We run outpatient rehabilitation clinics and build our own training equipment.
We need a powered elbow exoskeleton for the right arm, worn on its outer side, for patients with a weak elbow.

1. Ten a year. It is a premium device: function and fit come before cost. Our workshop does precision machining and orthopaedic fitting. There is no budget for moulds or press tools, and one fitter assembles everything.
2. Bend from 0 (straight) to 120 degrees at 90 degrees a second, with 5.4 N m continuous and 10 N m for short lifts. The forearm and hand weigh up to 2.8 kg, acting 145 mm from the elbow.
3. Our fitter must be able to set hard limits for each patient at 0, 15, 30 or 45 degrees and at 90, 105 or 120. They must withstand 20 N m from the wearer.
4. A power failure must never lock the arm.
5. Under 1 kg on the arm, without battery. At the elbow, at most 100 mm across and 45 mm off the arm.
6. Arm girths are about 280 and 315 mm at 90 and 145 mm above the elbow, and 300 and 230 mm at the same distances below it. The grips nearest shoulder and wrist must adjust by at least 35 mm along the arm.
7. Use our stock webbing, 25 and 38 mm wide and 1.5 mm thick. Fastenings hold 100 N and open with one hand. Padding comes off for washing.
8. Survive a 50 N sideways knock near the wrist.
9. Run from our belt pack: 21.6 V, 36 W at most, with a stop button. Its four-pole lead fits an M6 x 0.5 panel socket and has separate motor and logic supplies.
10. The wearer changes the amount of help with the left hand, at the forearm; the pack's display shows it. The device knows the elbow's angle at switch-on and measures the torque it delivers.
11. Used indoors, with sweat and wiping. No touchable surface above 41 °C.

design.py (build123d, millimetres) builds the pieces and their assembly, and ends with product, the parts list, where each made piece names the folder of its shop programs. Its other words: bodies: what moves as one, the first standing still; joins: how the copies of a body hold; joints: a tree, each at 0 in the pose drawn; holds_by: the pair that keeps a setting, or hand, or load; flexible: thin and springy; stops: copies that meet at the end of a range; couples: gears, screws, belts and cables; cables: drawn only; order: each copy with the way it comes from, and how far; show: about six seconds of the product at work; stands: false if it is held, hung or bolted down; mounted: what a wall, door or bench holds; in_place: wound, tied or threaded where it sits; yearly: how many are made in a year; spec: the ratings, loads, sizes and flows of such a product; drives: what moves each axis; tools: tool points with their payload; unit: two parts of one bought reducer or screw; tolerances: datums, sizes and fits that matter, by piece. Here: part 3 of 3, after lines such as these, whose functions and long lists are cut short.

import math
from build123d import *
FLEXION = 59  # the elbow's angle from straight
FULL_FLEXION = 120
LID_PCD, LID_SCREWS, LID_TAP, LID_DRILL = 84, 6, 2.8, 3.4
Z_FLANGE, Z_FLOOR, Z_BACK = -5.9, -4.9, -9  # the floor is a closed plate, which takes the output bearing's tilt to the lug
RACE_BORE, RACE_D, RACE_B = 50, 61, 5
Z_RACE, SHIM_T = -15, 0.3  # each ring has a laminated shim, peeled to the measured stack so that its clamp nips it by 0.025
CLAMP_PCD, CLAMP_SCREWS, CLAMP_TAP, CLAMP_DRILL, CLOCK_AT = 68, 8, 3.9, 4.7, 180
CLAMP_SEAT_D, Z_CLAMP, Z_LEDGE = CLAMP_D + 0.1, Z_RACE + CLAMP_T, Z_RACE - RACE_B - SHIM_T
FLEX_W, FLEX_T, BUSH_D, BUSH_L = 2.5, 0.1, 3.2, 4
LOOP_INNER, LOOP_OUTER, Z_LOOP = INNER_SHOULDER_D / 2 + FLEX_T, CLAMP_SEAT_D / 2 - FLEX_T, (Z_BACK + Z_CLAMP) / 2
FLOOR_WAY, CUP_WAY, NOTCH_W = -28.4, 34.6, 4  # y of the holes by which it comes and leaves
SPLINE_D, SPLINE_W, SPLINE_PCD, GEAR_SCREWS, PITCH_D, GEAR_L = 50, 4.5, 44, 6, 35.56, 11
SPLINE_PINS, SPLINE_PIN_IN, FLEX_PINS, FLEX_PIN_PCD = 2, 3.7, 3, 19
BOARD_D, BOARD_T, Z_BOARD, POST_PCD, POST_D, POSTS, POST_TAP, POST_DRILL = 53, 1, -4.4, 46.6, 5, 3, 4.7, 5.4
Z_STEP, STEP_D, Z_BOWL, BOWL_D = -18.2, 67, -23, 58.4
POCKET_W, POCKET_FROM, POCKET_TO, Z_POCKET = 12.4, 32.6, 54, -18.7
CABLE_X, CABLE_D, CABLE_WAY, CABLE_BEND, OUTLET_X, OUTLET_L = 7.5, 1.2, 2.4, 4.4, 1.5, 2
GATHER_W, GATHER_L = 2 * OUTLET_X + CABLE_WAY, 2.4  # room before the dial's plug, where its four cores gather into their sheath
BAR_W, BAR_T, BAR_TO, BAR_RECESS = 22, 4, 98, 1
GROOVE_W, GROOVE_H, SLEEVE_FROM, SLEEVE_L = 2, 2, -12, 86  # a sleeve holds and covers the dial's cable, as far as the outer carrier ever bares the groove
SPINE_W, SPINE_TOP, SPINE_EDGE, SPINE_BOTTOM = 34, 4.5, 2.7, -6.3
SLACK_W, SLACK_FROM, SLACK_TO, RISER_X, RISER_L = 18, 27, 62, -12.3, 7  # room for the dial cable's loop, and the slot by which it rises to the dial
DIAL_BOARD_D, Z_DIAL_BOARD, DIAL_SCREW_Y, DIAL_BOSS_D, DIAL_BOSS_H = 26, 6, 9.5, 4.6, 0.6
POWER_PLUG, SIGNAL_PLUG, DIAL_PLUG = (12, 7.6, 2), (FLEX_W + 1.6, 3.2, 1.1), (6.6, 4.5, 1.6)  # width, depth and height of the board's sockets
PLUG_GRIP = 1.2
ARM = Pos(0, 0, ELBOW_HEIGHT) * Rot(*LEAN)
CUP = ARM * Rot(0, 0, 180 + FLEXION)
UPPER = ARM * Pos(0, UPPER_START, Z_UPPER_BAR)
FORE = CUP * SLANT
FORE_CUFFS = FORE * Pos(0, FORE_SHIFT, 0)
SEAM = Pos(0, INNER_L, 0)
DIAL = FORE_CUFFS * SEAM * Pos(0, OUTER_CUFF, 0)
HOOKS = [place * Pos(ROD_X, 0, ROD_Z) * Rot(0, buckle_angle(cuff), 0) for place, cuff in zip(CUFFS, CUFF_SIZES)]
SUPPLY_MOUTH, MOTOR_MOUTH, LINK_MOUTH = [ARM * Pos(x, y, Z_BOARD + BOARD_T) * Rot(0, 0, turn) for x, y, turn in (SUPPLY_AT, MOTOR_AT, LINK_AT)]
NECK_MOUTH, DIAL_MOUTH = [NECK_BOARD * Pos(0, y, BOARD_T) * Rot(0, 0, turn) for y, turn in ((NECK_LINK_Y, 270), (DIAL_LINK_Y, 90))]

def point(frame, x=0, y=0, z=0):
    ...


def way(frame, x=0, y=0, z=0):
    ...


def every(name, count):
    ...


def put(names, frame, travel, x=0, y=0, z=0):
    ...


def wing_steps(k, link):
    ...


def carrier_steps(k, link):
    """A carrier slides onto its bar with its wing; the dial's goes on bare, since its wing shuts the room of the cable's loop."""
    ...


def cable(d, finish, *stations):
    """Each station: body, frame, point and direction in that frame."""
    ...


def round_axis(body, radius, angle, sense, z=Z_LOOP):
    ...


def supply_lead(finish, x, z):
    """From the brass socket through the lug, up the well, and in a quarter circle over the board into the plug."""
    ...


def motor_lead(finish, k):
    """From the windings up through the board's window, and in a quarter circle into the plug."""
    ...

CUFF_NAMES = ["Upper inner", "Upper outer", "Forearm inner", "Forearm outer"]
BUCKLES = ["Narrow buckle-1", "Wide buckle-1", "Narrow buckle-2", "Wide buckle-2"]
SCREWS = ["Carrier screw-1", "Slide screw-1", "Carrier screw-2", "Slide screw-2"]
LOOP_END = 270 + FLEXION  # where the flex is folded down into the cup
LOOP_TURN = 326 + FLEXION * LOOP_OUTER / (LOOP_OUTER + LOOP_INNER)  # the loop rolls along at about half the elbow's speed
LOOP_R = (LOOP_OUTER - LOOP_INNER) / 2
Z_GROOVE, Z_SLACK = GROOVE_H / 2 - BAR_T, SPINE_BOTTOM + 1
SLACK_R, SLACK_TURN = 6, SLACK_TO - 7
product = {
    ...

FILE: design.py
    # Supply: a belt pack (6 lithium cells, 21.6 V, 2.5 Ah, with protection, 3 A fuse and latching stop button) plugs into the supply socket; it is a unit of its own and is left out.
    # Motor rail, 21.6 V, 1.6 A at peak: pack, stop button, pole 1, supply wires, J1, bridge U2 (8 A), J2, three phase leads (3.9 A at peak), windings. The stop button opens this rail.
    # Normally closed switches beside J2 short the phase leads; they are held open only while this rail is live and the drive is on.
    # Logic rail, 21.6 V, 20 mA: pack, pole 2, J1, converter U3. Pole 3 is the return of both, pole 4 the one-wire link to the pack's display.
    # Sensor rail, 3.3 V, 55 mA, from U3: controller U1, rotor encoder U4, the windings' thermistor, and the elbow encoder U6 to U9 on an I2C bus of its own.
    # Forearm rail, 3.3 V, 25 mA, through the 75 mA limiter U5, with a second I2C bus: J3, the flex, and the neck board, whose 24-bit converter (address 0x40) reads both gauge bridges;
    # from its second socket the four-core cable goes on to the dial board's angle chip (0x41) and inertial sensor (0x6A). There is no brake and no fan.
    "cables": [
        *[supply_lead(*lead) for lead in (("red rubber", 1, 1), ("orange rubber", 1, -1), ("black rubber", -1, -1), ("white rubber", -1, 1))],
        *[motor_lead(finish, k) for k, finish in enumerate(("blue rubber", "green rubber", "yellow rubber"))],
        # Single-layer flex, 2.5 wide, with four tracks of rolled copper (3.3 V, return and the I2C pair); its loop's radius is 48 times its thickness, and it is folded once at each bush
        cable(FLEX_T, "amber plastic", ("upper arm", LINK_MOUTH, (PLUG_GRIP, 0, 0.6), (1, 0, 0)), *[("upper arm", ARM, (0, FLOOR_WAY, z), (0, 0, -1)) for z in (Z_FLOOR, Z_BACK)],
              *[round_axis("upper arm", LOOP_INNER, angle, 1) for angle in (278, 305, 332, LOOP_TURN)], ("forearm", ARM * Rot(0, 0, LOOP_TURN), (LOOP_INNER + LOOP_R, LOOP_R, Z_LOOP), (1, 0, 0)),
              round_axis("forearm", LOOP_OUTER, LOOP_TURN, -1), round_axis("forearm", LOOP_OUTER, LOOP_END + 5, -1),
              *[("forearm", CUP, (0, CUP_WAY, z), (0, 0, -1)) for z in (Z_CLAMP, Z_POCKET)], ("forearm", NECK_MOUTH, (PLUG_GRIP, 0, 0.6), (-1, 0, 0))),
        # Four cores (3.3 V, return and the I2C pair), a lead with its plug at the neck, soldered to the dial board; only their sheath is drawn
        cable(CABLE_D, "black rubber", ("forearm", DIAL_MOUTH, (PLUG_GRIP, OUTLET_X, 1), (1, 0, 0)), ("forearm", CUP, (OUTLET_X, POCKET_TO + GATHER_L + OUTLET_L, Z_BOWL + CABLE_WAY / 2), (0, 1, 0)),
              ("forearm", FORE, (CABLE_X, SLEEVE_FROM - 5, -BAR_T - 0.6), (0, 1, 0.4)), ("forearm", FORE, (CABLE_X, SLEEVE_FROM, Z_GROOVE), (0, 1, 0)),
              ("forearm", FORE, (CABLE_X, SLEEVE_FROM + SLEEVE_L, Z_GROOVE), (0, 1, 0)), ("wrist cuff", FORE_CUFFS * SEAM, (CABLE_X, SLACK_TURN, Z_SLACK), (0, 1, 0)),
              ("wrist cuff", FORE_CUFFS * SEAM, (CABLE_X - SLACK_R, SLACK_TURN + SLACK_R, Z_SLACK), (-1, 0, 0)), ("wrist cuff", FORE_CUFFS * SEAM, (CABLE_X - 2 * SLACK_R, SLACK_TURN, Z_SLACK), (0, -1, 0)),
              ("wrist cuff", FORE_CUFFS * SEAM, (CABLE_X - 2 * SLACK_R, SLACK_FROM + 5, Z_SLACK), (0, -1, 0)), ("wrist cuff", FORE_CUFFS * SEAM, (RISER_X + 3.9, SLACK_FROM + 1.1, Z_SLACK), (-1, 0, 0)),
              ("wrist cuff", FORE_CUFFS * SEAM, (RISER_X, SLACK_FROM + 5, Z_SLACK), (0, 1, 0)), ("wrist cuff", DIAL, (RISER_X, -CABLE_BEND, Z_SLACK), (0, 1, 0)),
              ("wrist cuff", DIAL, (RISER_X, 0, Z_SLACK + CABLE_BEND), (0, 0, 1)), ("wrist cuff", DIAL, (RISER_X + 0.8, 0, Z_DIAL_BOARD), (0, 0, 1))),
    ],
    # Every screw that goes into metal is set with removable threadlocker, but for the two slide screws, which the fitter sets for each wearer.
    # The supply leads are threaded in with their crimped contacts before these go into the plug. Gear and both foam rings are greased.
    # The gear goes together as its makers ask: circular spline, then the round flexspline, which enters it freely, and last the wave generator, turned slowly by the rotor.
    # The bearing clamp's dog lies against the straight stop while the cup goes on, so that the dowel finds it.
    # The dial's cable takes its neck bush and its sleeve over its bare end, and is bedded in the bar with the sleeve. That end goes through both carriers as they slide on,
    # and up the riser to the dial board, where it is soldered; its loop is laid from below before the last wing goes on.
    "order": [
        {"put": ["Housing-1"]},
        put(every("Spline dowel", SPLINE_PINS) + every("Lug dowel", 2), ARM, 10, z=-1), put("Cable bush-2", ARM, 8, z=1), put(every("Stop pin", 2), ARM, 12, z=1),
        {"group": "clamp ring", "steps": [{"put": ["Bearing clamp-1"]}, put("Index magnet-1", ARM, 6, z=1)]},
        put("@clamp ring", ARM, 28, z=-1),
        put(["Output bearing outer ring-1", "Output bearing inner ring-1"], ARM, 25, z=-1), put("Inner shim-1", ARM, 12, z=-1),
        put("Circular spline-1", ARM, 15, z=-1), put("Gear clamp-1", ARM, 20, z=-1), put(every("Gear screw", GEAR_SCREWS), ARM, 18, z=-1),
        {"group": "hub", "steps": [{"put": ["Flexspline hub-1"]}, put(every("Flexspline dowel", FLEX_PINS), ARM, 10, z=-1)]},
        {"group": "output", "steps": [
            {"put": ["Output cup-1"]}, put("Clamp dowel-1", ARM, 15, z=1), put(every("Neck dowel", 2), FORE, 10, z=-1), put(every("Gauge bridge", 2), ARM, 10, z=-1), put("Cable bush-1", ARM, 12, z=-1),
            put("Joint seal-1", ARM, 6, z=1), put("Outer shim-1", ARM, 15, z=1), put("Flexspline-1", ARM, 30, z=1), put("@hub", ARM, 30, z=1), put(every("Flexspline screw", GEAR_SCREWS), ARM, 12, z=-1)]},
        put("@output", ARM, 30, z=-1), put(every("Clamp screw", CLAMP_SCREWS), ARM, 25, z=-1), put("Wave washer-1", ARM, 35, z=1),
        {"group": "plate", "steps": [{"put": ["Motor plate-1"]}, put(["Rotor bearing outer ring-1", "Rotor bearing inner ring-1"], ARM, 15, z=-1), put("Retaining ring-1", ARM, 6, z=-1)]},
        {"group": "rotor", "steps": [
            {"put": ["Rotor shaft-1"]}, put("Rotor-1", ARM, 30, z=-1), put("Encoder magnet-1", ARM, 8, z=1), put("@plate", ARM, 25, z=-1), put("Rotor shim-1", ARM, 14, z=-1),
            {"put": ["Key-1"], "path": [way(ARM, x=1.8), way(ARM, z=-14)]},
            put("Wave generator-1", ARM, 18, z=-1), put("Circlip-1", ARM, 10, z=-1), put(["Pilot bearing outer ring-1", "Pilot bearing inner ring-1"], ARM, 10, z=-1)]},
        put("@rotor", ARM, 35, z=1), put(["Stator-1", "Windings-1"], ARM, 25, z=1), put("Heat pad-1", ARM, 6, z=1),
        put("Wire bush-1", ARM, 20, y=1), put("Socket bush-1", ARM, 20, y=1), put("Supply socket-1", ARM, 20, y=1),
        {"group": "drive board", "steps": [{"put": ["Drive board-1"]}, put(["Power socket-1", "Power socket-2", "Signal socket-1"], ARM, 6, z=1)]},
        put("@drive board", ARM, 10, z=1), put(every("Board screw", POSTS), ARM, 10, z=1),
        *[{"put": [plug], "path": [way(mouth, x=sizes[1] - 1), way(mouth, z=8)]}
          for plug, mouth, sizes in (("Power plug-1", SUPPLY_MOUTH, POWER_PLUG), ("Power plug-2", MOTOR_MOUTH, POWER_PLUG), ("Signal plug-1", LINK_MOUTH, SIGNAL_PLUG))],
        put("Lid seal-1", ARM, 8, z=1), put("Lid-1", ARM, 10, z=1), put(every("Lid screw", LID_SCREWS), ARM, 35, z=-1),
        put("Forearm bar-1", FORE, 8, z=-1), put(every("Forearm bar screw", 2), FORE, 12, z=-1), put("Bar sleeve-1", FORE, 6, z=-1),
        put("Upper bar-1", UPPER, 8, z=-1), put(every("Upper bar screw", 2), UPPER, 12, z=-1),
        *[step for k, link in enumerate((UPPER, UPPER, FORE, FORE)) for step in (
            *carrier_steps(k, link), *([put(f"Slide nut-{k // 2 + 1}", link, 6, z=-1)] if k % 2 else []), put(f"Carrier washer-{k + 1}", link, 8, z=1), put(SCREWS[k], link, 14, z=1))],
        put("Dial base-1", DIAL, 10, z=1), put("Dial board-1", DIAL, 10, z=1), put(every("Dial screw", 2), DIAL, 12, z=1), *wing_steps(3, FORE), put("Dial seal-1", DIAL, 8, z=1),
        {"group": "dial", "steps": [{"put": ["Dial-1"]}, put("Encoder magnet-2", DIAL, 8, z=-1)]},
        put("@dial", DIAL, 8, z=1), put("Dial clamp-1", DIAL, 20, y=1), put("Dial clamp-2", DIAL, 20, y=-1), put(every("Ear screw", 2), DIAL, 14, y=1), put(every("Ear nut", 2), DIAL, 8, y=-1),
        {"group": "neck board", "steps": [{"put": ["Neck board-1"]}, put(["Signal socket-2", "Dial socket-1"], ARM, 6, z=-1)]},
        put("@neck board", ARM, 8, z=-1), {"put": ["Signal plug-2"], "path": [way(NECK_MOUTH, x=SIGNAL_PLUG[1] - 1), way(NECK_MOUTH, z=8)]}, put("Dial plug-1", ARM, 8, z=-1),
        put("Neck bush-1", ARM, 6, z=-1), put("Neck cover-1", ARM, 6, z=-1), put(every("Cover screw", 3), ARM, 10, z=-1), put("Elbow pad-1", ARM, 8, z=-1),
        *[step for name, buckle_, hook, link in zip(CUFF_NAMES, BUCKLES, HOOKS, (UPPER, UPPER, FORE, FORE)) for step in (
            put(f"{name} pad-1", link, 25, z=-1), put(buckle_, hook, 12, z=1), *[{"put": [f"{name} {kind}-1"], "in_place": "threaded"} for kind in ("strap", "hook tape")])],
    ],
    "show": [{"move": {"dial": 90}, "seconds": 0.7}, {"move": {"elbow": -FLEXION}, "seconds": 1.2}, {"move": {"elbow": FULL_FLEXION - FLEXION}, "seconds": 1.6},
             {"move": {"elbow": 15 - FLEXION}, "seconds": 1.4}, {"move": {"elbow": 0}, "seconds": 1.1}],
    # The output bearing's seat also centres the circular spline, and so the two halves of the gear on each other
    "tolerances": {"Housing": {"features": [{"at": [RACE_BORE / 2, 0, Z_RACE - RACE_B / 2], "size": "h7"}]}},
    "stands": False,
    "mounted": ["Upper inner pad-1"],  # no wall or bench: the wearer's arm holds it by all four cuffs
    "spec": {"grams": 865, "volts": 21.6, "watts": 36,
             # The wearer's full force against a stop (twice the drive's peak), the drive's peak as the last cuff passes it on, and a knock from the side
             "loads": [{"joint": "elbow", "newton_metres": 20}, *[{"on": "Dial carrier-1", "newtons": newtons, "way": along, "at": point(DIAL, z=SPINE_BOTTOM)}
                                                                  for newtons, along in ((75, way(FORE, x=1)), (50, way(FORE, z=-1)))]]},
}
